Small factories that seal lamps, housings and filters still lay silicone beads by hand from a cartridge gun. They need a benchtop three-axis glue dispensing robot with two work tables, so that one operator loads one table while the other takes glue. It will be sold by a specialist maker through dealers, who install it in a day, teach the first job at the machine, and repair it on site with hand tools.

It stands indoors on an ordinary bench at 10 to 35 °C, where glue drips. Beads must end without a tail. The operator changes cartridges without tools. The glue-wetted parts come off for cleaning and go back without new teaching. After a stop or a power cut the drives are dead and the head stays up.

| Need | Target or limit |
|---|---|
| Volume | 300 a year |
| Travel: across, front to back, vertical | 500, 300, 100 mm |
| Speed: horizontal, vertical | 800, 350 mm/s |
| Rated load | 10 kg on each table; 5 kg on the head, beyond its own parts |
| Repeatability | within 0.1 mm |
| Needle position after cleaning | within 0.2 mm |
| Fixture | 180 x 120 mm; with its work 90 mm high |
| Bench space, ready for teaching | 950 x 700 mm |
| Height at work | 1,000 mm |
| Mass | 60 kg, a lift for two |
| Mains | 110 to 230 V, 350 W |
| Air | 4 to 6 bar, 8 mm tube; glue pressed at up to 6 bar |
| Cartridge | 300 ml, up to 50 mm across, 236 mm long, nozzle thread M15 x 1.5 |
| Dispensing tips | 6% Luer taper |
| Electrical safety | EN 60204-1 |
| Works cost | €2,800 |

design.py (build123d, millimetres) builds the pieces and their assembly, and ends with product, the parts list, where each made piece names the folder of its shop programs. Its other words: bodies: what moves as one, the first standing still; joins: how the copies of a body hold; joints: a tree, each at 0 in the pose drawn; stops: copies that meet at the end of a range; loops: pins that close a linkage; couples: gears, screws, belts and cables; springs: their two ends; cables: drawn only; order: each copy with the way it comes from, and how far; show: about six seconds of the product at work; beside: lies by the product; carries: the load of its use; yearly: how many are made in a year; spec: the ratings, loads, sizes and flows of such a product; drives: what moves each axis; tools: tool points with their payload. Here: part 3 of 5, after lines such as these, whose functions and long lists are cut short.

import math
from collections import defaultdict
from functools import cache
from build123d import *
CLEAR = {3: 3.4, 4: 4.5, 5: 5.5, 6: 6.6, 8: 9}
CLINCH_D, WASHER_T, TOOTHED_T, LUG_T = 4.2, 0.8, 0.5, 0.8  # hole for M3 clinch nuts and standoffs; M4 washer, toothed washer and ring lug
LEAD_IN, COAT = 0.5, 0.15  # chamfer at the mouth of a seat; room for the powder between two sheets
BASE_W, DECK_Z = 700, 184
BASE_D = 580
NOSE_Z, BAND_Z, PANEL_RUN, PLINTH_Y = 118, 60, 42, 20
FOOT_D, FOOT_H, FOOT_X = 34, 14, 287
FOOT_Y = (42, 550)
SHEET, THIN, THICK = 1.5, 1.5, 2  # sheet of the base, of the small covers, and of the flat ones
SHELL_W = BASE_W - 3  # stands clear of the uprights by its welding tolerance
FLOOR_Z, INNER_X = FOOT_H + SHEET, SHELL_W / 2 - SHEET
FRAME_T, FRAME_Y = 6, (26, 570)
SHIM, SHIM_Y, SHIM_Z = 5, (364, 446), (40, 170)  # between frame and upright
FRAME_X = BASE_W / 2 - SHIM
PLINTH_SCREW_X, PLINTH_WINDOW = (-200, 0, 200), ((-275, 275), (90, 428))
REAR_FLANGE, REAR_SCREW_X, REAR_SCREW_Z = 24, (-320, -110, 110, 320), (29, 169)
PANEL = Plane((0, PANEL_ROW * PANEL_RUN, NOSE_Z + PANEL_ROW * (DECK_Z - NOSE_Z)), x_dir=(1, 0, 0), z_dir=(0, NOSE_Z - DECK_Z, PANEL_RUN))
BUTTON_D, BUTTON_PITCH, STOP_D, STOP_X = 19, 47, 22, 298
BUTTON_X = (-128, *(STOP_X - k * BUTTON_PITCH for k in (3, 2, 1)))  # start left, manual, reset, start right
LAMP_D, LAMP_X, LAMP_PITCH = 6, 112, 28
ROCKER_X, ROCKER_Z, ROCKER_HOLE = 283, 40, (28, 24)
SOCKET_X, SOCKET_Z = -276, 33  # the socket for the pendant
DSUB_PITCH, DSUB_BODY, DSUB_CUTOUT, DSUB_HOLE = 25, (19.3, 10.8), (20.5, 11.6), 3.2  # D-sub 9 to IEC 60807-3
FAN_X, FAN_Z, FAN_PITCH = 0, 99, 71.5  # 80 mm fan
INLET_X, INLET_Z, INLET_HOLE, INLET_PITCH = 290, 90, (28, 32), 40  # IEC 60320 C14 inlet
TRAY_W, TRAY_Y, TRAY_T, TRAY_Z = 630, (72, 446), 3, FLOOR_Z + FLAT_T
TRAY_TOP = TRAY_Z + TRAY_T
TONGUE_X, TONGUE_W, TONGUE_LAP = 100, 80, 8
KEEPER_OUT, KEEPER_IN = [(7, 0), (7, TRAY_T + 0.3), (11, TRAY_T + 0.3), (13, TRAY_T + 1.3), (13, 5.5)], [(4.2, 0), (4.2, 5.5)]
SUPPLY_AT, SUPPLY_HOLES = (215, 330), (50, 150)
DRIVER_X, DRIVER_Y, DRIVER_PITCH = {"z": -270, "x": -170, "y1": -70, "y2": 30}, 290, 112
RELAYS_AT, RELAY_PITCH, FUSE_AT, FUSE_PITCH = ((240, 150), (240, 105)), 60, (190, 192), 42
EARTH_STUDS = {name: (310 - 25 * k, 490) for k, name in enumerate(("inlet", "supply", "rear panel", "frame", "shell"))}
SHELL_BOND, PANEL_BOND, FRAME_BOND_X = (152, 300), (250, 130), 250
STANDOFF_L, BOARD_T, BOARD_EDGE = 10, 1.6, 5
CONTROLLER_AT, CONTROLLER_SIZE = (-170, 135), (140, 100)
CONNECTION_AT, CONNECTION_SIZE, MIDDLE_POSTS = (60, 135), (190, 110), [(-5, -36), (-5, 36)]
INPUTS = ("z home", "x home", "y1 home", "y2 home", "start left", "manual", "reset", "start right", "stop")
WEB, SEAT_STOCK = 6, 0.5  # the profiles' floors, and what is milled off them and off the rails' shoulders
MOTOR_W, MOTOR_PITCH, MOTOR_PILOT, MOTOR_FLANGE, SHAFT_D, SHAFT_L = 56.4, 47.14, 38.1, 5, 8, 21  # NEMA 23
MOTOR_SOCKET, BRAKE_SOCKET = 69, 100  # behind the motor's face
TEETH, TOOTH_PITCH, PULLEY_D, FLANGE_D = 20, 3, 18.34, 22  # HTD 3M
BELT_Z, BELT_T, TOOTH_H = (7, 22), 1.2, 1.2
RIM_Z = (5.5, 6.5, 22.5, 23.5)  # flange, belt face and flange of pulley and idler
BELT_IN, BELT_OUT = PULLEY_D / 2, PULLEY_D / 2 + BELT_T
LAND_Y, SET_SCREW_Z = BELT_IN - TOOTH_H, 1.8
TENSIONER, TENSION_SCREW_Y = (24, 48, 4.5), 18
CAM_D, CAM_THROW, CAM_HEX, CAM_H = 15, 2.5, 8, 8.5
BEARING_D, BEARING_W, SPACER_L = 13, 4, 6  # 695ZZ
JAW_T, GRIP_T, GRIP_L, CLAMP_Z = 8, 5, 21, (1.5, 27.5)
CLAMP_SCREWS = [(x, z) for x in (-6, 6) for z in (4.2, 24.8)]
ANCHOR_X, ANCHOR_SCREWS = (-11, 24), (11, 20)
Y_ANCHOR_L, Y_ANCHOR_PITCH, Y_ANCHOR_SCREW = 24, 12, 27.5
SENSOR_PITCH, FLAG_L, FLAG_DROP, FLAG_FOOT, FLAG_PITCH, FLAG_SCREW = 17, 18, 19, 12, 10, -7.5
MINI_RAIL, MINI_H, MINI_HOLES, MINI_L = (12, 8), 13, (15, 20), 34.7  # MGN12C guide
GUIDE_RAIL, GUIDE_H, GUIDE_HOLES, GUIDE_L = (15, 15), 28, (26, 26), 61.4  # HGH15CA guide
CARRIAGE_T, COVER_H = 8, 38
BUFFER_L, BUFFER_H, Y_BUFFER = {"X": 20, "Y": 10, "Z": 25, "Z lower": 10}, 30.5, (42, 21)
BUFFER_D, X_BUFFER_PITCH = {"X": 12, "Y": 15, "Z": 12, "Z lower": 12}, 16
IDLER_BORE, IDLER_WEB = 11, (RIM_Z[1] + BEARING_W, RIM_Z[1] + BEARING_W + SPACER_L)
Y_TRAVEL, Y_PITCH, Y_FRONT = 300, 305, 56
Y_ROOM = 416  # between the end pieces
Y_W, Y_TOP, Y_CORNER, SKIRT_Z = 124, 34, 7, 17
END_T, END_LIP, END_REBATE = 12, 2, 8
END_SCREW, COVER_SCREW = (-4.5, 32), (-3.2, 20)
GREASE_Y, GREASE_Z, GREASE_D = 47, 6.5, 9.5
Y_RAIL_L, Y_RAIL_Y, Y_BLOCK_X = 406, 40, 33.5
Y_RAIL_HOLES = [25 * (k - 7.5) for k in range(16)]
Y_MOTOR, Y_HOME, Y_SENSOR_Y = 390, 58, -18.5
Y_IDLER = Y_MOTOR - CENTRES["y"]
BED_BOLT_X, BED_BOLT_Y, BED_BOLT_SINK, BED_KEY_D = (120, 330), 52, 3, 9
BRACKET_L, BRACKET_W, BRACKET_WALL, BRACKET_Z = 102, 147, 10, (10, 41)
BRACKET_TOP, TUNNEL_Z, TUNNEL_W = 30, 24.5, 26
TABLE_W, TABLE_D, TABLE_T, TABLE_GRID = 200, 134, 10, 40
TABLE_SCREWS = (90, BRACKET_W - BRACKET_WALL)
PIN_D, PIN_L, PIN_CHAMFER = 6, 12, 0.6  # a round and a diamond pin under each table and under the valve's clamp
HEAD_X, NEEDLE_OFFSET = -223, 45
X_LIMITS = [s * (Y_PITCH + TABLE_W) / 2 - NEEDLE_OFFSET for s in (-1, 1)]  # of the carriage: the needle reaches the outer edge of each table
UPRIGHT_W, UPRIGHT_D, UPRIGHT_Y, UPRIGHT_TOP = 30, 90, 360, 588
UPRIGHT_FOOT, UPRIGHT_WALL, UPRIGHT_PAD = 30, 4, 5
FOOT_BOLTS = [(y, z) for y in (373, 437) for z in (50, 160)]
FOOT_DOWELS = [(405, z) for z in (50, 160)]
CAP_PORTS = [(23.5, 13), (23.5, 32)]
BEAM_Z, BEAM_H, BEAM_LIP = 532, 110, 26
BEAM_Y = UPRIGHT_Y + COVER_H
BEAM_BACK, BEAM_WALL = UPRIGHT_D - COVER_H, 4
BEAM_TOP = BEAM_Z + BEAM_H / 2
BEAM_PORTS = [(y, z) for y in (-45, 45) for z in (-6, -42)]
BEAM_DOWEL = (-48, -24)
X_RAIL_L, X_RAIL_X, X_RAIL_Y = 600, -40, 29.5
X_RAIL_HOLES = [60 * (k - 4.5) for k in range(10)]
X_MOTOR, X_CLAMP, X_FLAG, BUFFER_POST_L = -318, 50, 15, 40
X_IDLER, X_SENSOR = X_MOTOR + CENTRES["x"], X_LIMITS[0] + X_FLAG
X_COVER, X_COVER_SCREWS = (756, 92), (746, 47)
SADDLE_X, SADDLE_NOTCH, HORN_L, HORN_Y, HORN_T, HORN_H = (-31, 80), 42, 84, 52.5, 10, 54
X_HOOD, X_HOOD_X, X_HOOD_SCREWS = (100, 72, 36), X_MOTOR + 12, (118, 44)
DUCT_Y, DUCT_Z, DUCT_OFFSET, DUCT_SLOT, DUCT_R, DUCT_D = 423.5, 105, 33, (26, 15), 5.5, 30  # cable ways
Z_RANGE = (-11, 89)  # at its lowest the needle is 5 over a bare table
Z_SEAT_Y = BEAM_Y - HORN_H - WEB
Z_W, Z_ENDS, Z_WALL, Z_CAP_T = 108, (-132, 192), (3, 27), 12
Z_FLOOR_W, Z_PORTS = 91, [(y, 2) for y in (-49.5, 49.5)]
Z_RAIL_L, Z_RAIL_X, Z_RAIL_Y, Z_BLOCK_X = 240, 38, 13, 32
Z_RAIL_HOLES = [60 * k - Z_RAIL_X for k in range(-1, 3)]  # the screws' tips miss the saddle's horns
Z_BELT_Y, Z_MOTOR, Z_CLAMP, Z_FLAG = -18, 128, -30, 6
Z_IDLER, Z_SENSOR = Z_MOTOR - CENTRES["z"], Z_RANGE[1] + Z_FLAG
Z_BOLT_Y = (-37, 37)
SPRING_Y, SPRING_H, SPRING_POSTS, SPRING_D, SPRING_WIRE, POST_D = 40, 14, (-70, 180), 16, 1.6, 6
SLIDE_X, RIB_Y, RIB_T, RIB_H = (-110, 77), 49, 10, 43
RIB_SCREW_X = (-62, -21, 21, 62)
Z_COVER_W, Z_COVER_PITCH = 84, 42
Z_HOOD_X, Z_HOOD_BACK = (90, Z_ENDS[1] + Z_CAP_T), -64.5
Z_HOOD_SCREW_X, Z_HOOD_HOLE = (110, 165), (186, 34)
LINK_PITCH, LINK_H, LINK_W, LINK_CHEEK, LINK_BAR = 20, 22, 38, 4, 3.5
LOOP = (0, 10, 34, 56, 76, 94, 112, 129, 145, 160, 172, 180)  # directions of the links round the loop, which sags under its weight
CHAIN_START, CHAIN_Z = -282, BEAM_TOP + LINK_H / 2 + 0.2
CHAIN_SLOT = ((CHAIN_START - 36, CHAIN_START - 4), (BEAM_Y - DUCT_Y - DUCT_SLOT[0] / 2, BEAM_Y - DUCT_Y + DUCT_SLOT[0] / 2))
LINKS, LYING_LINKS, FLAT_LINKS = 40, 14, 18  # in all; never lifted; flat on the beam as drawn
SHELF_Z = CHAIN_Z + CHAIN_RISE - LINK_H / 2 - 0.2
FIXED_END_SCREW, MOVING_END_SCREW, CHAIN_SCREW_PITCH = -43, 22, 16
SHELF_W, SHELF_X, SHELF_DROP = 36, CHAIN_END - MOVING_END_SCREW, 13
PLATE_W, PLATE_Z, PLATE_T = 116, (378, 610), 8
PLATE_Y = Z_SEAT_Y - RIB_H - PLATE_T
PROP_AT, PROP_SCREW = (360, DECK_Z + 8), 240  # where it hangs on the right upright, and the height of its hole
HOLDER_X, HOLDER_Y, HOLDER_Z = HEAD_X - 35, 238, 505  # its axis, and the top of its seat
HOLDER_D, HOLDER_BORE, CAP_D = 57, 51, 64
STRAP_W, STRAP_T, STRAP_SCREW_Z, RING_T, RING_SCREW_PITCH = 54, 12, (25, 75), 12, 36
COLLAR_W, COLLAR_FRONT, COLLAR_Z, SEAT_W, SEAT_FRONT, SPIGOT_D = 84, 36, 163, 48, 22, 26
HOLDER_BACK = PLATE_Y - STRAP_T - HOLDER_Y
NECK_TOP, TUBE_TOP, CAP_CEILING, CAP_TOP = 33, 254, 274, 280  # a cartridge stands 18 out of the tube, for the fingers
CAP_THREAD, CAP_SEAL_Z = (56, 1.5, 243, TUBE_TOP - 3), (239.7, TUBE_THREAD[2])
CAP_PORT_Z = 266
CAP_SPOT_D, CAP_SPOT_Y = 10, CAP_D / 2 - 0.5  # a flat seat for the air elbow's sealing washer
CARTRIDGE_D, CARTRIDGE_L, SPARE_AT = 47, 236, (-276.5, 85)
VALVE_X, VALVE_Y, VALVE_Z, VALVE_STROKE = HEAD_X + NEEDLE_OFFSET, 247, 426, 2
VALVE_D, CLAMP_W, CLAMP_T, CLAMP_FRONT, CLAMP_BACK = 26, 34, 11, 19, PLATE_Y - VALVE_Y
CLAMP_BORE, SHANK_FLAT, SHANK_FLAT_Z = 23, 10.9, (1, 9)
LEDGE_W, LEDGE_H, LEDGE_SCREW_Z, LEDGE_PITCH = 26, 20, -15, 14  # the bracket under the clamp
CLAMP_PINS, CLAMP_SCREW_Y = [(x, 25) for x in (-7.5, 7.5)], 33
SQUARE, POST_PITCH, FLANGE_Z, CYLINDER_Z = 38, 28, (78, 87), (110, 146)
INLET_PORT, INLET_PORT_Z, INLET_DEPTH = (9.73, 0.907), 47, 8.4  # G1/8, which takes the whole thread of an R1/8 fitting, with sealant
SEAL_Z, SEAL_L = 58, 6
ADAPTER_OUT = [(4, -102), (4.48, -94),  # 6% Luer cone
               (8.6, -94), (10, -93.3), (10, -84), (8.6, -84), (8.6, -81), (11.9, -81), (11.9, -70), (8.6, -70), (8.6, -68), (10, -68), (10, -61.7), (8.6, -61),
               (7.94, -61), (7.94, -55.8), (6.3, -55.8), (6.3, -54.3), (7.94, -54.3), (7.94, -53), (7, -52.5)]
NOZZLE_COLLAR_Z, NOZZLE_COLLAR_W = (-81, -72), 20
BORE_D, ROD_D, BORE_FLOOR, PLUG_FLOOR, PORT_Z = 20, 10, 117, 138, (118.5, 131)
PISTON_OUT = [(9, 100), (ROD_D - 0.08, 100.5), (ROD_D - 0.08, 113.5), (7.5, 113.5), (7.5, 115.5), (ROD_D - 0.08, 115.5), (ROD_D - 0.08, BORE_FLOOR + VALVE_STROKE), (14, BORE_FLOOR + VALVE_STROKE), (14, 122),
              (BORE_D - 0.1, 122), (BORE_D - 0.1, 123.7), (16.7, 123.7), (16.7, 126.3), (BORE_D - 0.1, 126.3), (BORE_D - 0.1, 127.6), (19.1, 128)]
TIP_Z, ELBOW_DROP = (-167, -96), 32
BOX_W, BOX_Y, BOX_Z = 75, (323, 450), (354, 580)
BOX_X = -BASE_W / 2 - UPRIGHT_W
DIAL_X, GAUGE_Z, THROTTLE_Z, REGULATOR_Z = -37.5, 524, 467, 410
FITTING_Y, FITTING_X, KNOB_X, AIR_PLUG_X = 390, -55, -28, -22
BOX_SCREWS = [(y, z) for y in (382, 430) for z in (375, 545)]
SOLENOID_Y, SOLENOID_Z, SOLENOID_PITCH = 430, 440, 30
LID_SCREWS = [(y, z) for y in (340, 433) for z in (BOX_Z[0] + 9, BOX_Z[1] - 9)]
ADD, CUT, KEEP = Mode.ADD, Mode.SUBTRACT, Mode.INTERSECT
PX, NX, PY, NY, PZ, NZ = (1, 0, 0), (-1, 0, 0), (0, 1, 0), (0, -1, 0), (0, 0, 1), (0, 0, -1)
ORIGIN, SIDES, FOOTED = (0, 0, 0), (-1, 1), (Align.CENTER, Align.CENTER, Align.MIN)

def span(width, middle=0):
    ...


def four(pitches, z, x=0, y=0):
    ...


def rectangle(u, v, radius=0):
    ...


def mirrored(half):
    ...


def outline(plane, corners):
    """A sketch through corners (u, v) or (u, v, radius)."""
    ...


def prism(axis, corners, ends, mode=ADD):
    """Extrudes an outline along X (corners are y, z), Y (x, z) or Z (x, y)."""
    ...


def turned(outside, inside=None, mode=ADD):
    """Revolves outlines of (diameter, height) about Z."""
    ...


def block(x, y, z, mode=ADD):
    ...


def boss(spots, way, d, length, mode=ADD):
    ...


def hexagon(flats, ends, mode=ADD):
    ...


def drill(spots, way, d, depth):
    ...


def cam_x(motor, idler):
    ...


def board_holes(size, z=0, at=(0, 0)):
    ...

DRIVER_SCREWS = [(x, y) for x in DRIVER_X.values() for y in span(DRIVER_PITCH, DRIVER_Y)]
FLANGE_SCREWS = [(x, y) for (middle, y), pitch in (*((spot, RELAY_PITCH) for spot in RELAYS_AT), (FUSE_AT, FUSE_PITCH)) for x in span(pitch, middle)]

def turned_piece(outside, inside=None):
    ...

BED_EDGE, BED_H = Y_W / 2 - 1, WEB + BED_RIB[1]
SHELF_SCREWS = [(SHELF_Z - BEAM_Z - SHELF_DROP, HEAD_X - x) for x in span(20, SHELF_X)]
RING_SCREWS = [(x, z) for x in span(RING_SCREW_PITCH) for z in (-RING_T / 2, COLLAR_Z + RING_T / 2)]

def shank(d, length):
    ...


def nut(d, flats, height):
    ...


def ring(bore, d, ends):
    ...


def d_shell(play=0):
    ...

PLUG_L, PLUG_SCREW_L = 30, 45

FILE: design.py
@cache
def make_pendant_plug():
    """A moulded D-sub 9 hood with two long thumbscrews."""
    with BuildPart() as part:
        prism("Y", mirrored([(16.5, 0), (16.5, 14, 3), (9, 17), (9, 23, 3), (4.5, 24), (4.5, PLUG_L)]), span(15))
        boss([(x, 0, 10) for x in span(DSUB_PITCH)], PZ, 6, PLUG_SCREW_L - 10)
        prism("Z", d_shell(0.5), (-4.5, 0))
        prism("Z", d_shell(-0.02), (-4.5, 0.5), CUT)
        with Locations(Plane.XZ), Locations((0, 11)), GridLocations(0, 3, 1, 4), Locations((0, 0, 7.5), (0, 0, -7.5)):
            Box(16, 1, 1, mode=CUT)
        for z in (25, 27.5):  # ribs of the strain relief
            turned([(18, z), (18, z + 1)], [(7, z), (7, z + 1)], CUT)
    return part.part


# The pendant is drawn lying on its back, its bottom end at y = 0.
PENDANT_L, PENDANT_W, PENDANT_GRIP, PENDANT_T = 232, 114, 81, 30
PENDANT_X, PENDANT_LEAN, PENDANT_PLUG_X = -306, 9, -6
SCREEN, KEYPAD = (span(64), (154, 214)), (span(66), (30, 147))
SCREEN_BEVEL, WING_FALL = 3.5, 5
KEY_PITCH, MAT_Z = 15.6, (PENDANT_T - 3, PENDANT_T - 2)
KEY_ROWS = [*((38 + 12.8 * k, 11) for k in range(4)), *((91 + KEY_PITCH * k, 13.5) for k in range(3))]
HANDLE = mirrored([(34, PENDANT_L - 8), (28, PENDANT_L + 18, 7)])


def keys():
    with BuildSketch(Plane.XY.offset(MAT_Z[1])) as sketch:
        for y, height in KEY_ROWS:
            with Locations((0, y)), GridLocations(KEY_PITCH, 0, 4, 1):
                RectangleRounded(13.5, height, 2)
        for x, width in ((-23, 14), (0, 20), (23, 14)):
            with Locations((x, 138)):
                RectangleRounded(width, 13, 2)
    return sketch.sketch


@cache
def make_pendant():
    half, grip = PENDANT_W / 2, PENDANT_GRIP / 2
    with BuildPart() as part:
        prism("Z", [(0, -1.5, 120), *[(grip, 5, 7), (grip, 110, 45), (half, 138, 30), (half, PENDANT_L - 5, 8)], (0, PENDANT_L + 1.5, 250),
                    *[(-half, PENDANT_L - 5, 8), (-half, 138, 30), (-grip, 110, 45), (-grip, 5, 7)]], (0, PENDANT_T))
        fillet(part.edges().group_by(Axis.Z)[-1] + part.edges().group_by(Axis.Z)[0], 6)
        prism("Z", rectangle(*SCREEN, 1), (PENDANT_T - 3, PENDANT_T), CUT)
        bezel = rectangle(*[(low - SCREEN_BEVEL, high + SCREEN_BEVEL) for low, high in SCREEN], 1 + SCREEN_BEVEL)
        loft([outline(Plane.XY.offset(PENDANT_T - 1.5), rectangle(*SCREEN, 1)), outline(Plane.XY.offset(PENDANT_T), bezel)], mode=CUT)
        for s in SIDES:  # the wings beside the screen fall away from a crease
            prism("Y", [(s * grip, PENDANT_T), (s * half, PENDANT_T), (s * half, PENDANT_T - WING_FALL)], (110, PENDANT_L + 2), CUT)
        prism("Z", rectangle(*KEYPAD, 3), MAT_Z, CUT)
        extrude(keys(), 3, mode=CUT)
        prism("Z", HANDLE, span(8, PENDANT_T / 2), CUT)
        block(span(34, PENDANT_PLUG_X), (-2, 2), span(16, PENDANT_T / 2), CUT)
        block(span(18, PENDANT_PLUG_X), (2, 7), span(9, PENDANT_T / 2), CUT)
    return part.part


@cache
def make_pendant_screen():
    with BuildPart() as part:
        prism("Z", rectangle(*SCREEN, 1), (PENDANT_T - 3, PENDANT_T - 1.5))
    return part.part


@cache
def make_pendant_keypad():
    """One mat, whose 31 keys stand through the case."""
    with BuildPart() as part:
        prism("Z", rectangle(*KEYPAD, 3), MAT_Z)
        extrude(keys(), 3)
    return part.part


@cache
def make_pendant_handle():
    with BuildPart() as part:
        prism("Z", HANDLE, span(8, PENDANT_T / 2))
        prism("Z", [(-25, PENDANT_L - 3), (25, PENDANT_L - 3), (23, PENDANT_L + 10, 3), (8, PENDANT_L + 9), (0, PENDANT_L + 13, 6), (-8, PENDANT_L + 9), (-23, PENDANT_L + 10, 3)], (0, PENDANT_T), CUT)
    return part.part


# ================================================================ bought pneumatics and consumables
@cache
def make_gauge():
    return turned_piece([(10, -36), (10, -22), (42, -22), (42, 0), (50, 0), (50, 3), (46, 6)], [(0, -36), (0, -1), (41, -1), (41, 4), (42, 4), (42, 5), (41, 5), (41, 6)])


@cache
def make_gauge_dial():
    with BuildPart() as part:
        boss([(0, 0, -1)], PZ, 41, 2)
        drill([(0, 0, -1)], PZ, 2, 2)
        with Locations((0, 0, 1)), PolarLocations(17, 11, -45, 270, endpoint=True):
            Box(4, 0.7, 0.6, mode=CUT)
        with Locations((0, 0, 1)), PolarLocations(18, 51, -45, 270, endpoint=True):
            Box(2, 0.35, 0.6, mode=CUT)
        boss([(x, -13, 1) for x in span(7)], PZ, 2.5, 0.6)
    return part.part


@cache
def make_gauge_glass():
    return turned_piece([(42, 4), (42, 5)])


@cache
def make_gauge_pointer():
    with BuildPart() as part:
        turned([(2, -1), (2, 1), (5, 1), (5, 3)])
        prism("Z", [(-11.5, -11), (-11, -11.5), (5.5, 4), (4, 5.5)], (2, 2.6))
    return part.part


@cache
def make_gauge_nut():
    return ring(42, 50, (0, 5))


@cache
def make_regulator():
    with BuildPart() as part:
        prism("Z", rectangle(span(40), span(40), 5), (-40, -THIN))
        boss([(0, 0, -THIN)], PZ, 34, 8 + THIN)
        turned([(28, 8), (28, 9), (33, 9), (31, 27), (28, 29)])
        with Locations((0, 0, 12)), PolarLocations(17, 16):
            Cylinder(1.8, 18, align=FOOTED, mode=CUT)
    return part.part


@cache
def make_regulator_nut():
    return turned_piece([(44, 0), (44, 5), (42, 6)], [(34, 0), (34, 6)])


@cache
def make_throttle():
    with BuildPart() as part:
        block(span(18), span(28), (-22, -THIN))
        turned([(12, -THIN), (12, 7), (5, 7), (5, 10), (11.5, 10), (11.5, 17), (10, 18)])
        with Locations((0, 0, 10)), PolarLocations(5.9, 18):
            Cylinder(0.6, 8, align=FOOTED, mode=CUT)
    return part.part


@cache
def make_panel_nut():
    return nut(12, 16, 3)


@cache
def make_shutoff_valve():
    with BuildPart() as part:
        block(span(20), span(30), (-26, -THIN))
        turned([(12, -THIN), (12, 12), (6, 12), (6, 26)])
    return part.part


@cache
def make_shutoff_knob():
    return turned_piece([(12, 18), (12, 30), (21, 33), (21, 35), (12, 37)], [(5.94, 18), (5.94, 26), (0, 26), (0, 37)])


@cache
def make_solenoid_valve():
    with BuildPart() as part:
        block((-40, 36), span(27), (0, 19))
        block((36, 65), span(22), (1, 18))
        drill([(x, 0, 0) for x in span(SOLENOID_PITCH)], PZ, CLEAR[3], 19)
    return part.part


def bulkhead(nose):
    with BuildPart() as part:
        turned([(10, -14), (10, -8), (12, -8), (12, 0), *nose])
        hexagon(14, (0, 5))
        drill([(0, 0, -14)], PZ, 3, 40)
    return part.part


@cache
def make_air_outlet():
    return bulkhead([(12, 9), (9, 9), (9, 12), (11, 12), (11, 18)])


@cache
def make_air_plug():
    return bulkhead([(12, 8), (8, 10), (8, 14)])


@cache
def make_silencer():
    return bulkhead([(13.5, 0), (13.5, 9)])


def air_elbow(reach, rise):
    """An M5 push-in elbow for 4 mm tube, which leaves along +x."""
    with BuildPart() as part:
        turned([(5, -3.5), (5, 0), (7, 0), (7, reach + 4)])
        hexagon(8, (0, 3.5))
        boss([(-4.5, 0, reach)], PX, 8.4, rise)
        boss([(rise - 4.5, 0, reach)], PX, 10, 4.5)
        drill([(0, 0, -3.5)], PZ, 2, reach + 3.5)
        drill([(-1.5, 0, reach)], PX, 2.5, rise + 2)
    return part.part


ELBOW, LONG_ELBOW, CAP_ELBOW = (9, 28), (19, 22), (9, 16)  # reach from the port, and rise


@cache
def make_air_elbow():
    return air_elbow(*ELBOW)


@cache
def make_long_air_elbow():
    return air_elbow(*LONG_ELBOW)


@cache
def make_cap_elbow():
    return air_elbow(*CAP_ELBOW)


@cache
def make_bleed_valve():
    with BuildPart() as part:
        turned([(5, -4), (5, 0), (6, 0), (6, 7), (11.5, 8.5), (11.5, 11.5), (7, 14.5)])
        hexagon(10, (0, 3))
    return part.part


@cache
def make_hose_fitting():
    with BuildPart() as part:
        turned([(10, -7), (10, 7)])
        hexagon(12, (0, 4))
        drill([(0, 0, -7)], PZ, 4, 14)
    return part.part


GLUE_ELBOW = (10, 28)


@cache
def make_glue_elbow():
    """R1/8 to 6 mm hose, with a compression nut; the hose leaves along +x."""  # the thread's taper is left off
    reach, arm = GLUE_ELBOW
    with BuildPart() as part:
        boss([ORIGIN], NZ, INLET_PORT[0], 6)
        prism("Z", rectangle(span(16), span(16), 3), (0, reach + 8))
        boss([(0, 0, reach)], PX, 12, arm - 8)
        with BuildSketch(Plane.YZ.offset(arm - 12)), Locations((0, reach)):
            RegularPolygon(8, 6)
        extrude(amount=12)
        drill([(0, 0, -6)], PZ, 5, reach + 9)
        drill([(0, 0, reach)], PX, 4, arm)
    return part.part


@cache
def make_thumbscrew():
    return turned_piece([*shank(3, 12), (3, 0), (8, 0), (9, 1), (9, 4.5), (7, 5.5)])


@cache
def make_tip():
    """0.04 tight on the 6% Luer cone, with a flange for the nut."""
    low, high = TIP_Z
    return turned_piece([(1.8, low), (6.4, high - 16), (6.6, high - 1.5), (7.8, high - 1.5), (7.8, high)], [(1.2, low), (3.96, ADAPTER_OUT[0][1]), (4.32, high)])


@cache
def make_cartridge():
    """Nozzle down and cut open."""
    return turned_piece([(15, -15), (15, 0), (22, 0), (CARTRIDGE_D, 3), (CARTRIDGE_D, CARTRIDGE_L + 3)], [(11, -15), (11, 2), (CARTRIDGE_D - 2, 5), (CARTRIDGE_D - 2, CARTRIDGE_L + 3)])


@cache
def make_plunger():
    return turned_piece([(CARTRIDGE_D - 2, 192), (CARTRIDGE_D - 2, 214)], [(0, 192), (0, 194), (CARTRIDGE_D - 5, 194), (CARTRIDGE_D - 5, 214)])


@cache
def make_spare_cartridge():
    top = CARTRIDGE_L
    ridges = [(d, top + 6 + 3 * k + rise) for k in range(4) for d, rise in ((13, 0), (15, 0.8), (15, 1.6), (13, 2.4))]  # the nozzle's thread as rings
    outside = [(CARTRIDGE_D, 0), (CARTRIDGE_D, top), (22, top + 3), (16, top + 3), (16, top + 5), *ridges, (13, top + 18.5), (10, top + 20), (5, top + 24)]
    return turned_piece(outside, [(CARTRIDGE_D - 2, 0), (CARTRIDGE_D - 2, 40), (0, 40), (0, top + 24)])


# ================================================================ where each copy goes, in the order of assembly
PLACES, BODIES = defaultdict(list), defaultdict(list, frame=[])
JOINS, JOINTS, COUPLES, DRIVES, MOTORS = [], [], [], [], {}


def at(spot=ORIGIN, up=PZ, x=None):
    return Location(Plane(spot, x_dir=x or (PY if abs(Vector(up).X) > 0.9 else PX), z_dir=up))


def point(frame, spot=ORIGIN):
    return tuple(round(v, 3) for v in Plane(frame).from_local_coords(spot))


def heading(frame, way=PZ):
    return tuple(round(v, 6) for v in Plane(frame).from_local_coords(way) - frame.position)


def register(piece, place, body):
    PLACES[piece].append(place)
    BODIES[body].append(name := f"{piece}-{len(PLACES[piece])}")
    return name


def join(kind, first, *others):
    JOINS.extend([first, other, kind] for other in others)


class Stage:
    """A run of assembly steps. Places and ways are given in its frame."""

    def __init__(self, name, frame=Location(), body="frame"):
        self.name, self.frame, self.body, self.steps = name, frame, body, []

    def step(self, copies, way, travel):
        """way: a direction, a list of moves from its place outward, or a word for what is formed in place."""
        if isinstance(way, (str, list)):
            how = {"in_place" if isinstance(way, str) else "path": way}
        else:
            how = {"from": heading(self.frame, way), "travel": travel} if self.steps else {}
        self.steps.append({"put": copies, **how})
        return copies

    def unit(self, parts, way=PZ, travel=150):
        """Copies that go in together: (piece, place) or (piece, place, body)."""
        return self.step([register(piece, self.frame * place, body[0] if body else self.body) for piece, place, *body in parts], way, travel)

    def put(self, piece, place=Location(), way=PZ, travel=150, body=None):
        return self.unit([(piece, place, body or self.body)], way, travel)[0]

    def screws(self, piece, spots, way=PZ, travel=40):
        return self.unit([(piece, at(spot, way)) for spot in spots], way, travel)

    def take(self, group, way=PZ, travel=300):
        self.steps.append({"group": group.name, "steps": group.steps})
        self.step(["@" + group.name], way, travel)

    def clinch(self, sheet, piece, spots, way, side=None):
        join("press", sheet, *self.unit([(piece, at(spot, way)) for spot in spots], side or way, 20))

    def pins(self, carrier, first, second):
        """A round pin locates; a diamond pin, its lands across the line between the two, only stops the turning."""
        across = Vector(PZ).cross(Vector(second) - Vector(first))
        join("press", carrier, *self.unit([("Locating pin", at(first)), ("Diamond pin", at(second, PZ, tuple(across)))], travel=40))

    def earth_lug(self, place, fastener):
        """One lug for one conductor, locked by a toothed washer."""
        for piece, z in (("Earth lug", 0), ("Toothed washer", LUG_T), (fastener, LUG_T + TOOTHED_T)):
            self.put(piece, place * Pos(0, 0, z), heading(place), 20)

    def earth_point(self, sheet, spot, way):
        """A stud through the sheet, where the coat is masked."""
        place = at(spot, way)
        self.clinch(sheet, "Earth stud", [spot], way, heading(place, NZ))
        self.earth_lug(place * Pos(0, 0, SHEET), "Nut")

    def plug_in(self, axis, piece="Motor plug", depth=MOTOR_SOCKET):
        motor, frame = MOTORS[axis]
        place = self.frame.inverse() * frame * at((MOTOR_W / 2, 0, -depth), PX)
        join("press", self.put(piece, place, heading(place), 12), motor)

    def panel_part(self, pieces, nut_piece, place, sheet):
        """Goes in from the front, and takes its nut from behind."""
        self.unit([(piece, place) for piece in pieces], heading(place), 60)
        self.put(nut_piece, place * at((0, 0, -sheet), NZ), heading(place, NZ), 40)


def belt_drive(stage, axis, motor, idler, sensor, y=0, side=1, parts=("Motor", "Rotor"), socket=0, speed=800, **brake):
    """Motor with pulley, idler with tension block and cam, and home sensor. socket: the angle at which the motor's plug goes in."""
    # A stepper's running force holds to about 300 mm/s and falls to a third at 800; one figure is given
    pilot = stage.frame * Pos(motor, y)
    drive = Stage(f"{axis} motor", pilot, stage.body)
    stator_copy, rotor_copy = drive.unit([(parts[0], Pos(0, 0, -WEB) * Rot(0, 0, socket)), (parts[1], Pos(0, 0, -WEB), f"{axis} rotor")])
    MOTORS[axis] = stator_copy, PLACES[parts[0]][-1]
    pulley = drive.put("Pulley", body=f"{axis} rotor")
    drive.put("Set screw M4x5", at((SHAFT_D / 2 + 4.5, 0, SET_SCREW_Z), PX), PX, body=f"{axis} rotor")
    stage.take(drive, NZ)
    stage.screws("Cap screw M4x10", four((MOTOR_PITCH, MOTOR_PITCH), -WEB - MOTOR_FLANGE, motor, y), NZ, 100)

    tensioner = Stage(f"{axis} tensioner", stage.frame * Pos(idler, y), stage.body)
    tensioner.put("Tension block")
    wheel = [("Idler", Location(), f"{axis} idler"), ("Idler spacer", Pos(0, 0, IDLER_WEB[0]))]
    for z in (RIM_Z[1], IDLER_WEB[1]):
        wheel += [("Bearing outer", Pos(0, 0, z), f"{axis} idler"), ("Bearing inner", Pos(0, 0, z))]
    idler_copy = tensioner.unit(wheel)[0]
    tensioner.screws("Button screw M5x20", [(0, 0, RIM_Z[1] + 2 * BEARING_W + SPACER_L)])
    stage.take(tensioner)
    for piece, z in (("Washer", TENSIONER[2]), ("Cap screw M4x10", TENSIONER[2] + WASHER_T)):
        stage.screws(piece, [(idler, y + s * TENSION_SCREW_Y, z) for s in SIDES])
    cam = cam_x(motor, idler)
    stage.put("Tension cam", Pos(cam, y) * Rot(0, 0, 90 - 90 * side))
    stage.screws("Cap screw M4x14", [(cam, y, CAM_H)])
    origin = Stage(f"{axis} sensor", stage.frame * Pos(*sensor), stage.body)
    join("press", origin.put("Home sensor"), origin.put("Sensor plug", at(ORIGIN, NZ, PY), NZ, 12))
    stage.take(origin)
    stage.screws("Button screw M3x8", [(x, sensor[1], 3) for x in span(SENSOR_PITCH, sensor[0])])

    for name, frame in ((f"{axis} rotor", pilot), (f"{axis} idler", tensioner.frame)):
        JOINTS.append({"name": name, "type": "hinge", "on": stage.body, "moves": name, "at": point(frame, (0, 0, sum(BELT_Z) / 2)), "axis": heading(frame)})
    COUPLES.append({"follows": f"{axis} rotor", "drive": axis, "ratio": -side * 360 / (TEETH * TOOTH_PITCH), "between": [pulley]})
    COUPLES.append({"follows": f"{axis} idler", "drive": f"{axis} rotor", "between": [idler_copy, pulley]})
    DRIVES.append({"joint": axis, "by": [stator_copy, rotor_copy], "rated": 110, "peak": 199, "speed": speed, **brake})

def fit_carriage(stage, carriage, anchor, place, screw, spots, belt_piece, middle):
    """The belt's clamp is screwed under the carriage on the bench. The carriage is set on its blocks, and the belt laid over both wheels."""
    clamp = Stage(f"{carriage.name} clamp", carriage.frame * place, carriage.body)
    clamp.put(anchor)
    COUPLES[-2]["between"].insert(0, clamp.put("Toothed plate", way=NY))
    clamp.screws("Button screw M3x14", [(x, BELT_OUT + JAW_T, z) for x, z in CLAMP_SCREWS], PY)  # low heads, which run beside the X rail
    carriage.take(clamp, NZ)
    carriage.screws(screw, [point(place, spot) for spot in spots])
    stage.take(carriage)
    copy = stage.put(belt_piece, middle, "wound")
    for couple in COUPLES[-2:]:
        couple["belt"] = copy


def home_flag(carriage, place):
    carriage.put("Home flag", place, NZ)
    carriage.screws("Button screw M3x6", [point(place, (x, FLAG_SCREW, -1)) for x in span(FLAG_PITCH)], NZ)  # their tips stay inside the carriage, under its cover


def slide(name, on, moves, frame, spot, limits):
    JOINTS.append({"name": name, "type": "slide", "on": on, "moves": moves, "at": point(frame, spot), "axis": heading(frame, PX), "range": list(limits)})


def carry_on(frame, body="frame"):
    """Further steps on the machine itself, in another frame."""
    stage = Stage(machine.name, frame, body)
    stage.steps = machine.steps
    return stage


# ---------------------------------------------------------------- frame (MIG fillet welds)
machine = Stage("machine")
side_plates = [machine.put("Frame side", Pos(-FRAME_X, 0, 0))]
bars = machine.unit([("Top bar", at((0, Y_FRONT + t, DECK_Z - SHEET), NZ)) for t in BED_BOLT_X] + [("Bottom bar", Pos(0, y, FLOOR_Z)) for y in FOOT_Y], PX)
side_plates.append(machine.put("Frame side", Pos(FRAME_X - FRAME_T, 0, 0), PX))
for plate in side_plates:
    join("weld", plate, *bars)

# ---------------------------------------------------------------- plinth
rocker_place, socket_place = at((ROCKER_X, PLINTH_Y, ROCKER_Z), NY), at((SOCKET_X, PLINTH_Y, SOCKET_Z), NY)
bottom = Stage("plinth")
plinth = bottom.put("Plinth")
bottom.clinch(plinth, "Clinch nut", [(x, BASE_D - SHEET, REAR_SCREW_Z[0]) for x in REAR_SCREW_X], NY)
for spot in EARTH_STUDS.values():
    bottom.earth_point(plinth, (*spot, FOOT_H), PZ)
socket = bottom.put("Pendant socket", socket_place, NY)
for piece, y, way in (("Jack post", PLINTH_Y - 1, NY), ("Small nut", PLINTH_Y + SHEET, PY)):
    bottom.screws(piece, [(x, y, SOCKET_Z) for x in span(DSUB_PITCH, SOCKET_X)], way)
machine.take(bottom, NZ)
machine.screws("Button screw M4x8", [(x, y, FOOT_H) for x in PLINTH_SCREW_X for y in FOOT_Y], NZ)
machine.unit([("Foot", Pos(s * FOOT_X, y, FOOT_H)) for s in SIDES for y in FOOT_Y], NZ)
join("snap", machine.unit([("Rocker switch", rocker_place), ("Rocker", rocker_place)], NY)[0], plinth)
for piece, z in (("Tray keeper", TRAY_Z), ("Cap screw M4x12", TRAY_Z + KEEPER_OUT[-1][1])):
    machine.screws(piece, [(x, FOOT_Y[0], z) for x in span(2 * TONGUE_X)])
machine.screws("Toothed washer", [(FRAME_BOND_X, FOOT_Y[1], TRAY_Z)])  # bites through the bar's coat
machine.earth_lug(Pos(FRAME_BOND_X, FOOT_Y[1], TRAY_Z + TOOTHED_T), "Button screw M4x8")

# ---------------------------------------------------------------- shell (TIG corner welds, ground flush)
housing = Stage("shell")
join("weld", shell := housing.put("Shell"), housing.put("Shell side", Pos(-SHELL_W / 2, 0, 0), NX), housing.put("Shell side", Pos(INNER_X, 0, 0), PX))
housing.clinch(shell, "Clinch nut", [(x, BASE_D - SHEET, REAR_SCREW_Z[1]) for x in REAR_SCREW_X], NY)
for x, name in zip(BUTTON_X, INPUTS[4:]):
    housing.panel_part(["Start button" if name.startswith("start") else "Push button"], "Button nut", PANEL.location * Pos(x, 0), SHEET)
housing.panel_part(["Stop switch", "Stop mushroom"], "Stop nut", PANEL.location * Pos(STOP_X, 0), SHEET)
for v in span(LAMP_PITCH):
    housing.panel_part(["Lamp"], "Lamp nut", PANEL.location * Pos(LAMP_X, v), SHEET)
housing.earth_point(shell, (*SHELL_BOND, DECK_Z), NZ)
machine.take(housing)

# ---------------------------------------------------------------- Y units
Y_FRAMES = {axis: at((x, Y_FRONT, DECK_Z + BED_H), PZ, PY) for axis, x in zip(("y1", "y2"), span(Y_PITCH))}
for (axis, frame), table_body in zip(Y_FRAMES.items(), ("left table", "right table")):
    bed = Stage(f"{axis} bed", frame)
    bed.put("Y bed")
    bed.unit([("Y rail", Pos(Y_ROOM / 2, s * Y_RAIL_Y)) for s in SIDES])
    bed.screws("Cap screw M3x8", [(Y_ROOM / 2 + x, s * Y_RAIL_Y, 3.5) for x in Y_RAIL_HOLES for s in SIDES])
    block_spots = four((2 * Y_BLOCK_X, 2 * Y_RAIL_Y), 0, Y_HOME)
    for pair in (block_spots[2:], block_spots[:2]):
        bed.unit([("Y block", Pos(spot), table_body) for spot in pair], NX)
    slide(axis, "frame", table_body, frame, (Y_HOME, Y_RAIL_Y, 5), (0, Y_TRAVEL))
    belt_drive(bed, axis, Y_MOTOR, Y_IDLER, (Y_HOME, Y_SENSOR_Y), socket=180)
    for place in (Location(), Pos(Y_ROOM, 0) * Rot(0, 0, 180)):
        end = Stage(f"y end {len(PLACES['Y end']) + 1}", frame * place)
        end_copy = end.put("Y end")
        end.screws("Y buffer", [(0, s * Y_BUFFER[0], Y_BUFFER[1]) for s in SIDES], PX)
        for hole_plug in end.screws("Hole plug", [(-END_T, s * GREASE_Y, GREASE_Z) for s in SIDES], NX):
            join("snap", hole_plug, end_copy)
        bed.take(end)
        bed.screws("Sunk screw M4x12", [point(place, (END_SCREW[0], s * END_SCREW[1], -WEB)) for s in SIDES], NZ)
    unit = carry_on(frame)
    join("press", bars[0], unit.put("Dowel", at((BED_BOLT_X[0], 0, -0.5), NZ)))
    unit.take(bed)
    for piece, z in (("Washer", -BED_BOLT_SINK), ("Cap screw M4x14", WASHER_T - BED_BOLT_SINK)):
        unit.screws(piece, [(x, s * BED_BOLT_Y, z) for x in BED_BOLT_X for s in SIDES])
    unit.plug_in(axis)

    bracket = Stage(f"{axis} bracket", frame * Pos(Y_HOME, 0), table_body)
    bracket.pins(bracket.put("Table bracket"), *[(0, y, BRACKET_Z[1] - PIN_L / 2) for y in span(TABLE_SCREWS[1])])
    home_flag(bracket, Pos(0, Y_SENSOR_Y, TUNNEL_Z))
    anchor_spots = [(x, Y_ANCHOR_SCREW, BRACKET_TOP - 10) for x in span(Y_ANCHOR_PITCH)]
    fit_carriage(unit, bracket, "Table anchor", Location(), "Cap screw M4x12", anchor_spots, "Y belt", Pos((Y_MOTOR + Y_IDLER) / 2, 0))
    moving = carry_on(frame, table_body)
    moving.screws("Cap screw M3x10", [p for x, y, _ in block_spots for p in four(MINI_HOLES, BRACKET_TOP - 10, x, y)])
    unit.put("Y cover", Pos(Y_ROOM / 2, 0))
    unit.screws("Sunk screw M3x8", four((Y_ROOM - 2 * COVER_SCREW[0], 2 * COVER_SCREW[1]), Y_TOP, Y_ROOM / 2))
    moving.put("Table", Pos(Y_HOME, 0, BRACKET_Z[1]))
    moving.screws("Cap screw M5x12", four(TABLE_SCREWS, BRACKET_Z[1] + TABLE_T - 6, Y_HOME))

# ---------------------------------------------------------------- portal and X
X_FRAME, X_BODY, Z_BODY = at((0, BEAM_Y, BEAM_Z), NY), "x carriage", "z slide"
SCREW_SEAT = GUIDE_H + CARRIAGE_T - 4.4
ANCHOR_SPOTS = [(x, BELT_OUT + JAW_T / 2, SCREW_SEAT) for x in ANCHOR_SCREWS]
portal = Stage("beam", X_FRAME)
join("snap", portal.put("Beam"), portal.put("Beam grommet", at((sum(CHAIN_SLOT[0]) / 2, BEAM_H / 2, sum(CHAIN_SLOT[1]) / 2), PY), PY))
portal.unit([("X rail", Pos(X_RAIL_X, s * X_RAIL_Y)) for s in SIDES])
for piece, holes in (("Cap screw M4x14", X_RAIL_HOLES[:1]), ("Cap screw M4x16", X_RAIL_HOLES[1:])):  # the short ones stand before the motor
    portal.screws(piece, [(X_RAIL_X + x, s * X_RAIL_Y, 9.7) for x in holes for s in SIDES])
portal.unit([("Guide block", Pos(HEAD_X, s * X_RAIL_Y), X_BODY) for s in SIDES], NX, 200)
slide("x", "frame", X_BODY, X_FRAME, (HEAD_X, X_RAIL_Y, 10), [x - HEAD_X for x in X_LIMITS])
belt_drive(portal, "x", X_MOTOR, X_IDLER, (X_SENSOR, 0))
saddle = Stage("saddle", X_FRAME * Pos(HEAD_X, 0), X_BODY)
saddle.put("X saddle")
home_flag(saddle, Pos(X_FLAG, 0, GUIDE_H))
fit_carriage(portal, saddle, "Belt anchor", Pos(X_CLAMP, 0), "Cap screw M4x10", ANCHOR_SPOTS, "X belt", Pos((X_MOTOR + X_IDLER) / 2, 0))
portal.unit([("Cap screw M4x8", Pos(p), X_BODY) for s in SIDES for p in four(GUIDE_HOLES, SCREW_SEAT, HEAD_X, s * X_RAIL_Y)])
for s in SIDES:
    join("press", "Beam-1", *portal.screws("Dowel", [(s * (BASE_W / 2 - 10), *BEAM_DOWEL)], (s, 0, 0)))
for s, piece in zip(SIDES, ("Left upright", "Right upright")):
    out, pad = (s, 0, 0), s * (BASE_W / 2 + UPRIGHT_PAD)
    join("press", side_plates[s > 0], *machine.screws("Dowel", [(s * (FRAME_X - FRAME_T), y, z) for y, z in FOOT_DOWELS], out))
    machine.put("Upright shim", Pos(s * (FRAME_X + SHIM / 2), 0, 0), out)
    post = Stage(piece.lower())
    post_copy = post.put(piece, Pos(s * BASE_W / 2, UPRIGHT_Y, 0))
    if s < 0:
        join("snap", post_copy, *post.screws("Inner grommet", [(-BASE_W / 2, DUCT_Y, z) for z in (DUCT_Z, *span(2 * DUCT_OFFSET, BEAM_Z))], PX),
             *post.screws("Outer grommet", [(BOX_X, DUCT_Y, BEAM_Z + DUCT_OFFSET)], NX))
    machine.take(post, out)
    machine.screws("Cap screw M6x20", [(pad, y, z) for y, z in FOOT_BOLTS], out, 60)
    if s < 0:
        machine.take(portal, PX)
    machine.screws("Cap screw M6x20", [(pad, BEAM_Y - h, BEAM_Z + u) for u, h in BEAM_PORTS], out, 60)
beam = carry_on(X_FRAME)
beam.screws("Buffer post", [(BASE_W / 2, y, BUFFER_H) for y in span(X_BUFFER_PITCH)], NX, 20)
for x, way in ((-BASE_W / 2, PX), (BASE_W / 2 - BUFFER_POST_L, NX)):
    beam.screws("X buffer", [(x, y, BUFFER_H) for y in span(X_BUFFER_PITCH)], way, 20)
beam.put("X cover", Pos(0, 0, COVER_H))
beam.screws("Pan screw M3x6", four(X_COVER_SCREWS, COVER_H + THICK))

# ---------------------------------------------------------------- Z
Z_FRAME = at((HEAD_X, Z_SEAT_Y, BEAM_Z), NY, PZ)
column = Stage("z body", Z_FRAME, X_BODY)
column.put("Z body")
column.put("Z rail", Pos(Z_RAIL_X, Z_RAIL_Y))
column.screws("Cap screw M4x16", [(Z_RAIL_X + x, Z_RAIL_Y, 9.7) for x in Z_RAIL_HOLES])
for s in reversed(SIDES):
    column.put("Guide block", Pos(s * Z_BLOCK_X, Z_RAIL_Y), NX, 220, Z_BODY)
slide("z", X_BODY, Z_BODY, Z_FRAME, (0, Z_RAIL_Y, 10), Z_RANGE)
belt_drive(column, "z", Z_MOTOR, Z_IDLER, (Z_SENSOR, Z_BELT_Y), Z_BELT_Y, -1, ("Z motor", "Z rotor"), socket=90, speed=350, brake=True)
column.put("Spring post", Pos(SPRING_POSTS[1], SPRING_Y))
z_unit, z_moving = carry_on(Z_FRAME, X_BODY), carry_on(Z_FRAME, Z_BODY)
z_unit.take(column)
z_unit.screws("Sunk screw M5x16", [(s * HORN_Y, u, 0) for u in Z_BOLT_Y for s in SIDES])
ram = Stage("z slide", Z_FRAME, Z_BODY)
ram.put("Z slide")
home_flag(ram, Pos(Z_FLAG, Z_BELT_Y, GUIDE_H) * Rot(0, 0, 180))
ram.screws("Spring post", [(SPRING_POSTS[0], SPRING_Y, GUIDE_H)], NZ)
# The spring comes in slack on the slide's post. With the slide up, 20 N on a draw wire hooks it to the upper post, which stands in the open
ram.put("Balance spring", at((SPRING_POSTS[0] + POST_D / 2, SPRING_Y, SPRING_H), PX), NZ)
fit_carriage(z_unit, ram, "Belt anchor", Pos(Z_CLAMP, Z_BELT_Y) * Rot(0, 0, 180), "Cap screw M4x10", ANCHOR_SPOTS, "Z belt", Pos((Z_MOTOR + Z_IDLER) / 2, Z_BELT_Y))
z_moving.screws("Cap screw M4x8", [p for s in SIDES for p in four(GUIDE_HOLES, SCREW_SEAT, s * Z_BLOCK_X, Z_RAIL_Y)])
for piece, place in (("Z lower buffer", Pos(Z_ENDS[0], 0) * Rot(0, 0, 180)), ("Z buffer", Pos(Z_ENDS[1], 0))):
    cap = Stage(f"z cap {len(PLACES['Z cap']) + 1}", Z_FRAME * place, X_BODY)
    cap.put("Z cap")
    cap.screws(piece, [(0, 0, BUFFER_H)], NX)
    z_unit.take(cap, heading(place, PX), 60)
    z_unit.screws("Cap screw M3x16", [point(place, (Z_CAP_T - 3.5, u, h)) for u, h in Z_PORTS], heading(place, PX))
z_unit.put("Z cover", Pos(sum(Z_ENDS) / 2, 0, COVER_H))
z_unit.screws("Pan screw M3x6", four((Z_ENDS[1] - Z_ENDS[0] + Z_CAP_T, Z_COVER_PITCH), COVER_H + THIN, sum(Z_ENDS) / 2))
hood = Stage("z hood", Z_FRAME, X_BODY)
hood_sheet = hood.put("Z hood")
hood.clinch(hood_sheet, "Clinch stud", [(*spot, Z_HOOD_BACK + THIN) for spot in SHELF_SCREWS], NZ, PZ)
join("snap", hood_sheet, hood.put("Grommet", at((*Z_HOOD_HOLE, Z_HOOD_BACK), NZ), NZ))
z_unit.take(hood, NZ)
for s in SIDES:
    z_unit.screws("Button screw M3x6", [(x, s * (Z_W / 2 + THIN), -WEB / 2) for x in Z_HOOD_SCREW_X], (0, s, 0))

# ---------------------------------------------------------------- drag chain
carriage = carry_on(Location(), X_BODY)
shelf = Stage("chain bracket", body=X_BODY)
shelf_sheet = shelf.put("Chain bracket", Pos(SHELF_X, Z_SEAT_Y - Z_HOOD_BACK, SHELF_Z))
shelf.clinch(shelf_sheet, "Clinch nut", [(SHELF_X, y, SHELF_Z - THICK) for y in span(CHAIN_SCREW_PITCH, DUCT_Y)], NZ)
carriage.take(shelf, PY)
z_unit.screws("Lock nut", [(*spot, Z_HOOD_BACK - THICK) for spot in SHELF_SCREWS], NZ)
z_unit.plug_in("z")
z_unit.plug_in("z", "Brake plug", BRAKE_SOCKET)


def link_angle(k, x=0):
    """The direction of link k with the head moved by x."""
    return LOOP[min(max(k + 1 - FLAT_LINKS - x // (2 * LINK_PITCH), 0), len(LOOP) - 1)]


def link_bend(k, x=0):
    return link_angle(k, x) - link_angle(k - 1, x)


pin, last_body, LINK_FRAMES = (CHAIN_START, DUCT_Y, CHAIN_Z), "frame", []
last_link = machine.put("Chain foot", Pos(pin))
machine.screws("Button screw M3x8", [(CHAIN_START + FIXED_END_SCREW, y, BEAM_TOP + 3) for y in span(CHAIN_SCREW_PITCH, DUCT_Y)])
for k in range(LINKS):
    body, place = "frame" if k < LYING_LINKS else f"chain link {k + 1}", Pos(*pin) * Rot(0, -link_angle(k), 0)
    link = machine.put("Chain link", place, "opened", body=body)
    if body == "frame":
        join("linked", link, last_link)  # hinged like the others, but never lifted off the beam
    else:
        sag = 0 if last_body == "frame" else 3  # the first free link lies on the beam
        JOINTS.append({"name": body, "type": "hinge", "on": last_body, "moves": body, "at": list(pin), "axis": NY, "range": [-sag - link_bend(k), 45 - link_bend(k)], "limp": True})
    LINK_FRAMES.append((body, place))
    pin, last_body, last_link = point(place, (LINK_PITCH, 0, 0)), body, link
carriage.put("Chain head", Pos(*pin) * Rot(0, 180, 0), "opened")
carriage.screws("Button screw M3x8", [(SHELF_X, y, SHELF_Z + 3) for y in span(CHAIN_SCREW_PITCH, DUCT_Y)])
CHAIN_LOOP = {"between": [last_body, X_BODY], "at": pin, "axis": PY}

# ---------------------------------------------------------------- air box
BOX = Pos(BOX_X, 0, 0)
chassis, box = Stage("air box", BOX), carry_on(BOX)
chassis.clinch(chassis.put("Air box"), "Clinch nut", [(2 * THIN + COAT - BOX_W, y, z) for y, z in LID_SCREWS], PX)
chassis.panel_part(["Air outlet"], "Panel nut", at((FITTING_X, FITTING_Y, BOX_Z[1])), THIN)
chassis.panel_part(["Silencer"], "Panel nut", at((FITTING_X, FITTING_Y, BOX_Z[0]), NZ), THIN)
chassis.panel_part(["Air plug"], "Panel nut", at((AIR_PLUG_X, FITTING_Y, BOX_Z[0]), NZ), THIN)
knob_place = Pos(KNOB_X, FITTING_Y, BOX_Z[1])
shutoff = chassis.put("Shutoff valve", knob_place, NZ, 60)
chassis.put("Panel nut", knob_place)
join("press", chassis.put("Shutoff knob", knob_place), shutoff)
box.take(chassis, NX)
box.screws("Button screw M4x6", [(-THIN, y, z) for y, z in BOX_SCREWS], NX, 100)
box.put("Solenoid valve", at((-THIN, SOLENOID_Y, SOLENOID_Z), NX, PZ), NX)
box.screws("Cap screw M3x25", [(-THIN - 19, SOLENOID_Y, z) for z in span(SOLENOID_PITCH, SOLENOID_Z)], NX, 100)
lid = Stage("air box cover", BOX)
lid.put("Air box cover")
lid.panel_part(["Gauge", "Gauge dial", "Gauge pointer", "Gauge glass"], "Gauge nut", at((DIAL_X, BOX_Y[0], GAUGE_Z), NY), THIN)
join("press", "Gauge dial-1", "Gauge-1", "Gauge pointer-1")
for piece, nut_piece, z in (("Throttle", "Panel nut", THROTTLE_Z), ("Regulator", "Regulator nut", REGULATOR_Z)):
    lid.put(piece, at((DIAL_X, BOX_Y[0], z), NY), PY, 40)
    lid.put(nut_piece, at((DIAL_X, BOX_Y[0], z), NY), NY)
box.take(lid, NX)
box.screws("Button screw M3x6", [(-BOX_W, y, z) for y, z in LID_SCREWS], NX)

# ---------------------------------------------------------------- the loom goes down the open upright, and is plugged in with the tray drawn out
for s in SIDES:
    machine.put("Upright cap", Pos(s * BASE_W / 2, UPRIGHT_Y, UPRIGHT_TOP + THICK / 2) * Rot(0, 90 - 90 * s, 0))
    machine.screws("Pan screw M3x8", [(s * (BASE_W / 2 + x), UPRIGHT_Y + y, UPRIGHT_TOP + THICK) for x, y in CAP_PORTS])
beam.plug_in("x")
beam.put("X hood", Pos(X_HOOD_X, 0, -BEAM_BACK), NZ)
beam.screws("Pan screw M3x6", four(X_HOOD_SCREWS, -BEAM_BACK - THIN, X_HOOD_X), NZ)

tray = Stage("electrics")
tray_sheet = tray.put("Tray", Pos(0, 0, TRAY_Z))
BOARDS = (("Controller board", CONTROLLER_SIZE, CONTROLLER_AT), ("Connection board", CONNECTION_SIZE, CONNECTION_AT))
BOARD_Z = TRAY_Z + STANDOFF_L
for piece, size, spot in BOARDS:
    tray.clinch(tray_sheet, "Standoff", board_holes(size, TRAY_Z, spot), PZ, NZ)
tray.put("Power supply", Pos(*SUPPLY_AT, TRAY_TOP))
tray.screws("Washer", four(SUPPLY_HOLES, TRAY_Z, *SUPPLY_AT), NZ)
tray.screws("Button screw M4x8", four(SUPPLY_HOLES, TRAY_Z - WASHER_T, *SUPPLY_AT), NZ)
tray.unit([("Stepper driver", Pos(x, DRIVER_Y, TRAY_TOP)) for x in DRIVER_X.values()])
tray.screws("Button screw M3x8", [(*spot, TRAY_TOP + 4) for spot in DRIVER_SCREWS])
tray.unit([*(("Relay", Pos(*spot, TRAY_TOP)) for spot in RELAYS_AT), ("Fuse holder", Pos(*FUSE_AT, TRAY_TOP))])
tray.screws("Button screw M3x6", [(*spot, TRAY_TOP + 2) for spot in FLANGE_SCREWS])
for piece, size, spot in BOARDS:
    tray.put(piece, Pos(*spot, BOARD_Z))
    tray.screws("Pan screw M3x6", board_holes(size, BOARD_Z + BOARD_T, spot))
machine.take(tray, [(0, 2 * TONGUE_LAP, 0), (0, 0, 20), (0, BASE_D, 0)])
machine.screws("Cap screw M4x10", [(x, FOOT_Y[1], TRAY_TOP) for x in span(2 * TONGUE_X)])

rear = Stage("rear panel", Pos(0, BASE_D, 0))
rear_sheet = rear.put("Rear panel")
rear.clinch(rear_sheet, "Clinch nut", [(x, 0, INLET_Z) for x in span(INLET_PITCH, INLET_X)], NY)
rear.earth_point(rear_sheet, (PANEL_BOND[0], THIN, PANEL_BOND[1]), NY)
rear.put("Fan", at((FAN_X, 0, FAN_Z), NY), NY)
for piece, y, way in (("Button screw M4x30", THIN, PY), ("Nut", -25, NY)):
    rear.screws(piece, [(x, y, z) for x in span(FAN_PITCH, FAN_X) for z in span(FAN_PITCH, FAN_Z)], way)
rear.put("Mains inlet", at((INLET_X, THIN, INLET_Z), PY, NX), PY)
rear.screws("Button screw M3x8", [(x, THIN + 3, INLET_Z) for x in span(INLET_PITCH, INLET_X)], PY)
machine.take(rear, PY)
machine.screws("Pan screw M3x6", [(x, BASE_D + THIN, z) for x in REAR_SCREW_X for z in REAR_SCREW_Z], PY)

# ---------------------------------------------------------------- head plate and valve
VALVE, HOLDER, STEM_BODY = Pos(VALVE_X, VALVE_Y, VALVE_Z), Pos(HOLDER_X, HOLDER_Y, HOLDER_Z), "valve stem"
head, plate = carry_on(Location(), Z_BODY), Stage("head plate", body=Z_BODY)
plate.put("Head plate", at((HEAD_X, PLATE_Y + PLATE_T, 0), NY))
ledge = Stage("valve bracket", VALVE, Z_BODY)
ledge.pins(ledge.put("Valve bracket"), *[(*spot, -PIN_L / 2) for spot in CLAMP_PINS])
plate.take(ledge, NY)
plate.screws("Sunk screw M4x16", [(x, PLATE_Y + PLATE_T, VALVE_Z + LEDGE_SCREW_Z) for x in span(LEDGE_PITCH, VALVE_X)], PY)
head.take(plate, NY)
head.screws("Cap screw M4x12", [(HEAD_X + s * RIB_Y, PLATE_Y + 4.4, BEAM_Z + t) for s in SIDES for t in RIB_SCREW_X], NY)

valve = Stage("valve", VALVE, Z_BODY)
valve.put("Valve body")
for k in range(3):
    valve.put("Seal housing", Pos(0, 0, SEAL_Z + k * SEAL_L))
    valve.put("O ring 3.8x1.5", Pos(0, 0, SEAL_Z + (k + 1) * SEAL_L - 1))
valve.put("Gland nut")
valve.put("Valve seat", way=NZ)
stem = Stage("stem", VALVE, STEM_BODY)
join("solder", stem.put("Stem"), stem.put("Stem head", way=NZ))  # silver braze, by torch
valve.take(stem, NZ)
valve.put("Nut", Pos(0, 0, PISTON_OUT[0][1] - 3.2), body=STEM_BODY)
valve.unit([("Valve post", Pos(spot)) for spot in four((POST_PITCH, POST_PITCH), 0)])
valve.put("Valve cylinder")
valve.screws("Cap screw M3x45", four((POST_PITCH, POST_PITCH), CYLINDER_Z[1] - 21), PZ, 80)
piston = Stage("piston", VALVE, STEM_BODY)
piston.put("Piston")
piston.put("O ring 16.5x2", Pos(0, 0, 125))
piston.put("O ring 7.3x1.5", Pos(0, 0, 114.5), NZ)
valve.take(piston)
closure = Stage("cylinder plug", VALVE, Z_BODY)
closure.put("Cylinder plug")
closure.put("O ring 17x1.5", Pos(0, 0, 135.2), NZ)
valve.take(closure)
SHUT_PORT, OPEN_PORT = (at((-SQUARE / 2, 0, z), NX, PZ) for z in PORT_Z)
GLUE_PORT = at((0, -VALVE_D / 2, INLET_PORT_Z), NY, NX) * Rot(0, 0, ELBOW_DROP)
valve.put("Air elbow", OPEN_PORT, NX)
valve.put("Long air elbow", SHUT_PORT, NX)
valve.put("Glue elbow", GLUE_PORT, NY)
for piece in ("Valve clamp", "Lock ring", "Outlet cap"):
    valve.put(piece, way=NZ, travel=60)
valve.screws("Cap screw M4x10", [(0, -SHANK_FLAT - 10, CLAMP_T / 2)], NY)
outlet = Stage("tip adapter", VALVE, Z_BODY)
adapter = outlet.put("Tip adapter")
outlet.put("Nozzle collar")
outlet.put("O ring 6x1", Pos(0, 0, -55.05))
for s in SIDES:
    thumb = Stage(f"thumbscrew {len(PLACES['Thumbscrew']) + 1}", VALVE * at((0, 0, sum(NOZZLE_COLLAR_Z) / 2), (s, 0, 0)), Z_BODY)
    thumb.put("Thumbscrew", Pos(0, 0, 11.9 / 2 + 12))
    thumb.put("Small nut", Pos(0, 0, NOZZLE_COLLAR_W / 2), NZ, 20)
    outlet.take(thumb, (s, 0, 0), 40)
valve.take(outlet, NZ, 30)
join("press", valve.put("Tip", way=NZ, travel=20), adapter)
valve.put("Tip nut", way=NZ, travel=87)
head.take(valve, [(0, 0, PIN_L), (0, -100, 0)])
head.screws("Cap screw M5x20", [point(VALVE, (0, CLAMP_SCREW_Y, CLAMP_T))])
JOINTS.append({"name": "valve", "type": "slide", "on": Z_BODY, "moves": STEM_BODY, "at": point(VALVE, (0, 0, BORE_FLOOR)), "axis": NZ, "range": [0, VALVE_STROKE]})
DRIVES.append({"joint": "valve", "by": ["Valve cylinder-1", "Piston-1"], "rated": 94, "peak": 141, "speed": 100})  # the rod side at 0.4 and 0.6 MPa

# ---------------------------------------------------------------- cartridge holder
holder, mount = carry_on(HOLDER, Z_BODY), Stage("holder mount", HOLDER, Z_BODY)
mount.put("Holder bar", Pos(0, HOLDER_BACK, 0))
mount.unit([("Holder seat", Location()), ("Holder collar", Pos(0, 0, COLLAR_Z))], NY)
mount.screws("Cap screw M4x16", [(x, HOLDER_BACK + STRAP_T - 4.4, z) for x, z in RING_SCREWS], PY)
SEAT_SCREW = SPIGOT_D / 2 - 0.05 + 20  # the right one is set once, on the bench; the left one clamps against it
mount.screws("Cap screw M4x20", [(SEAT_SCREW, 0, -RING_T / 2)], PX)
holder.take(mount, NY)
holder.screws("Cap screw M5x12", [(0, HOLDER_BACK + 7.5, z) for z in STRAP_SCREW_Z], NY)
barrel = Stage("holder", HOLDER, Z_BODY)
barrel.put("Holder bottom")
barrel.put("O ring 48x2", Pos(0, 0, 18.85))
barrel.put("O ring 15x2", Pos(0, 0, NECK_TOP - 0.8))
barrel.put("Holder tube")
barrel.put("Hose fitting", at((0, 0, -RING_T), NZ), NZ)
holder.take(barrel)
holder.screws("Cap screw M4x10", [(0, -HOLDER_D / 2 - 10, COLLAR_Z + RING_T / 2)], NY)
holder.screws("Cap screw M4x20", [(-SEAT_SCREW, 0, -RING_T / 2)], NX)
holder.put("O ring 54x2", Pos(0, 0, sum(CAP_SEAL_Z) / 2))  # greased; it seals in the cap's mouth, so the cap needs no tightening
holder.unit([(piece, Pos(0, 0, NECK_TOP)) for piece in ("Cartridge", "Plunger")], PZ, 300)
holder.put("Holder cap")
holder.put("Bleed valve", Pos(0, 0, CAP_TOP))
CAP_PORT = at((0, CAP_SPOT_Y, CAP_PORT_Z), PY, NX)
holder.put("Cap elbow", CAP_PORT, PY)

# ---------------------------------------------------------------- the head's prop, hung up on the right upright
machine.put("Head prop", Pos(PROP_AT[0], UPRIGHT_Y, PROP_AT[1]) * Rot(0, 0, 180), NY)
machine.screws("Thumbscrew", [(PROP_AT[0], UPRIGHT_Y - THICK, PROP_AT[1] + PROP_SCREW)], NY)
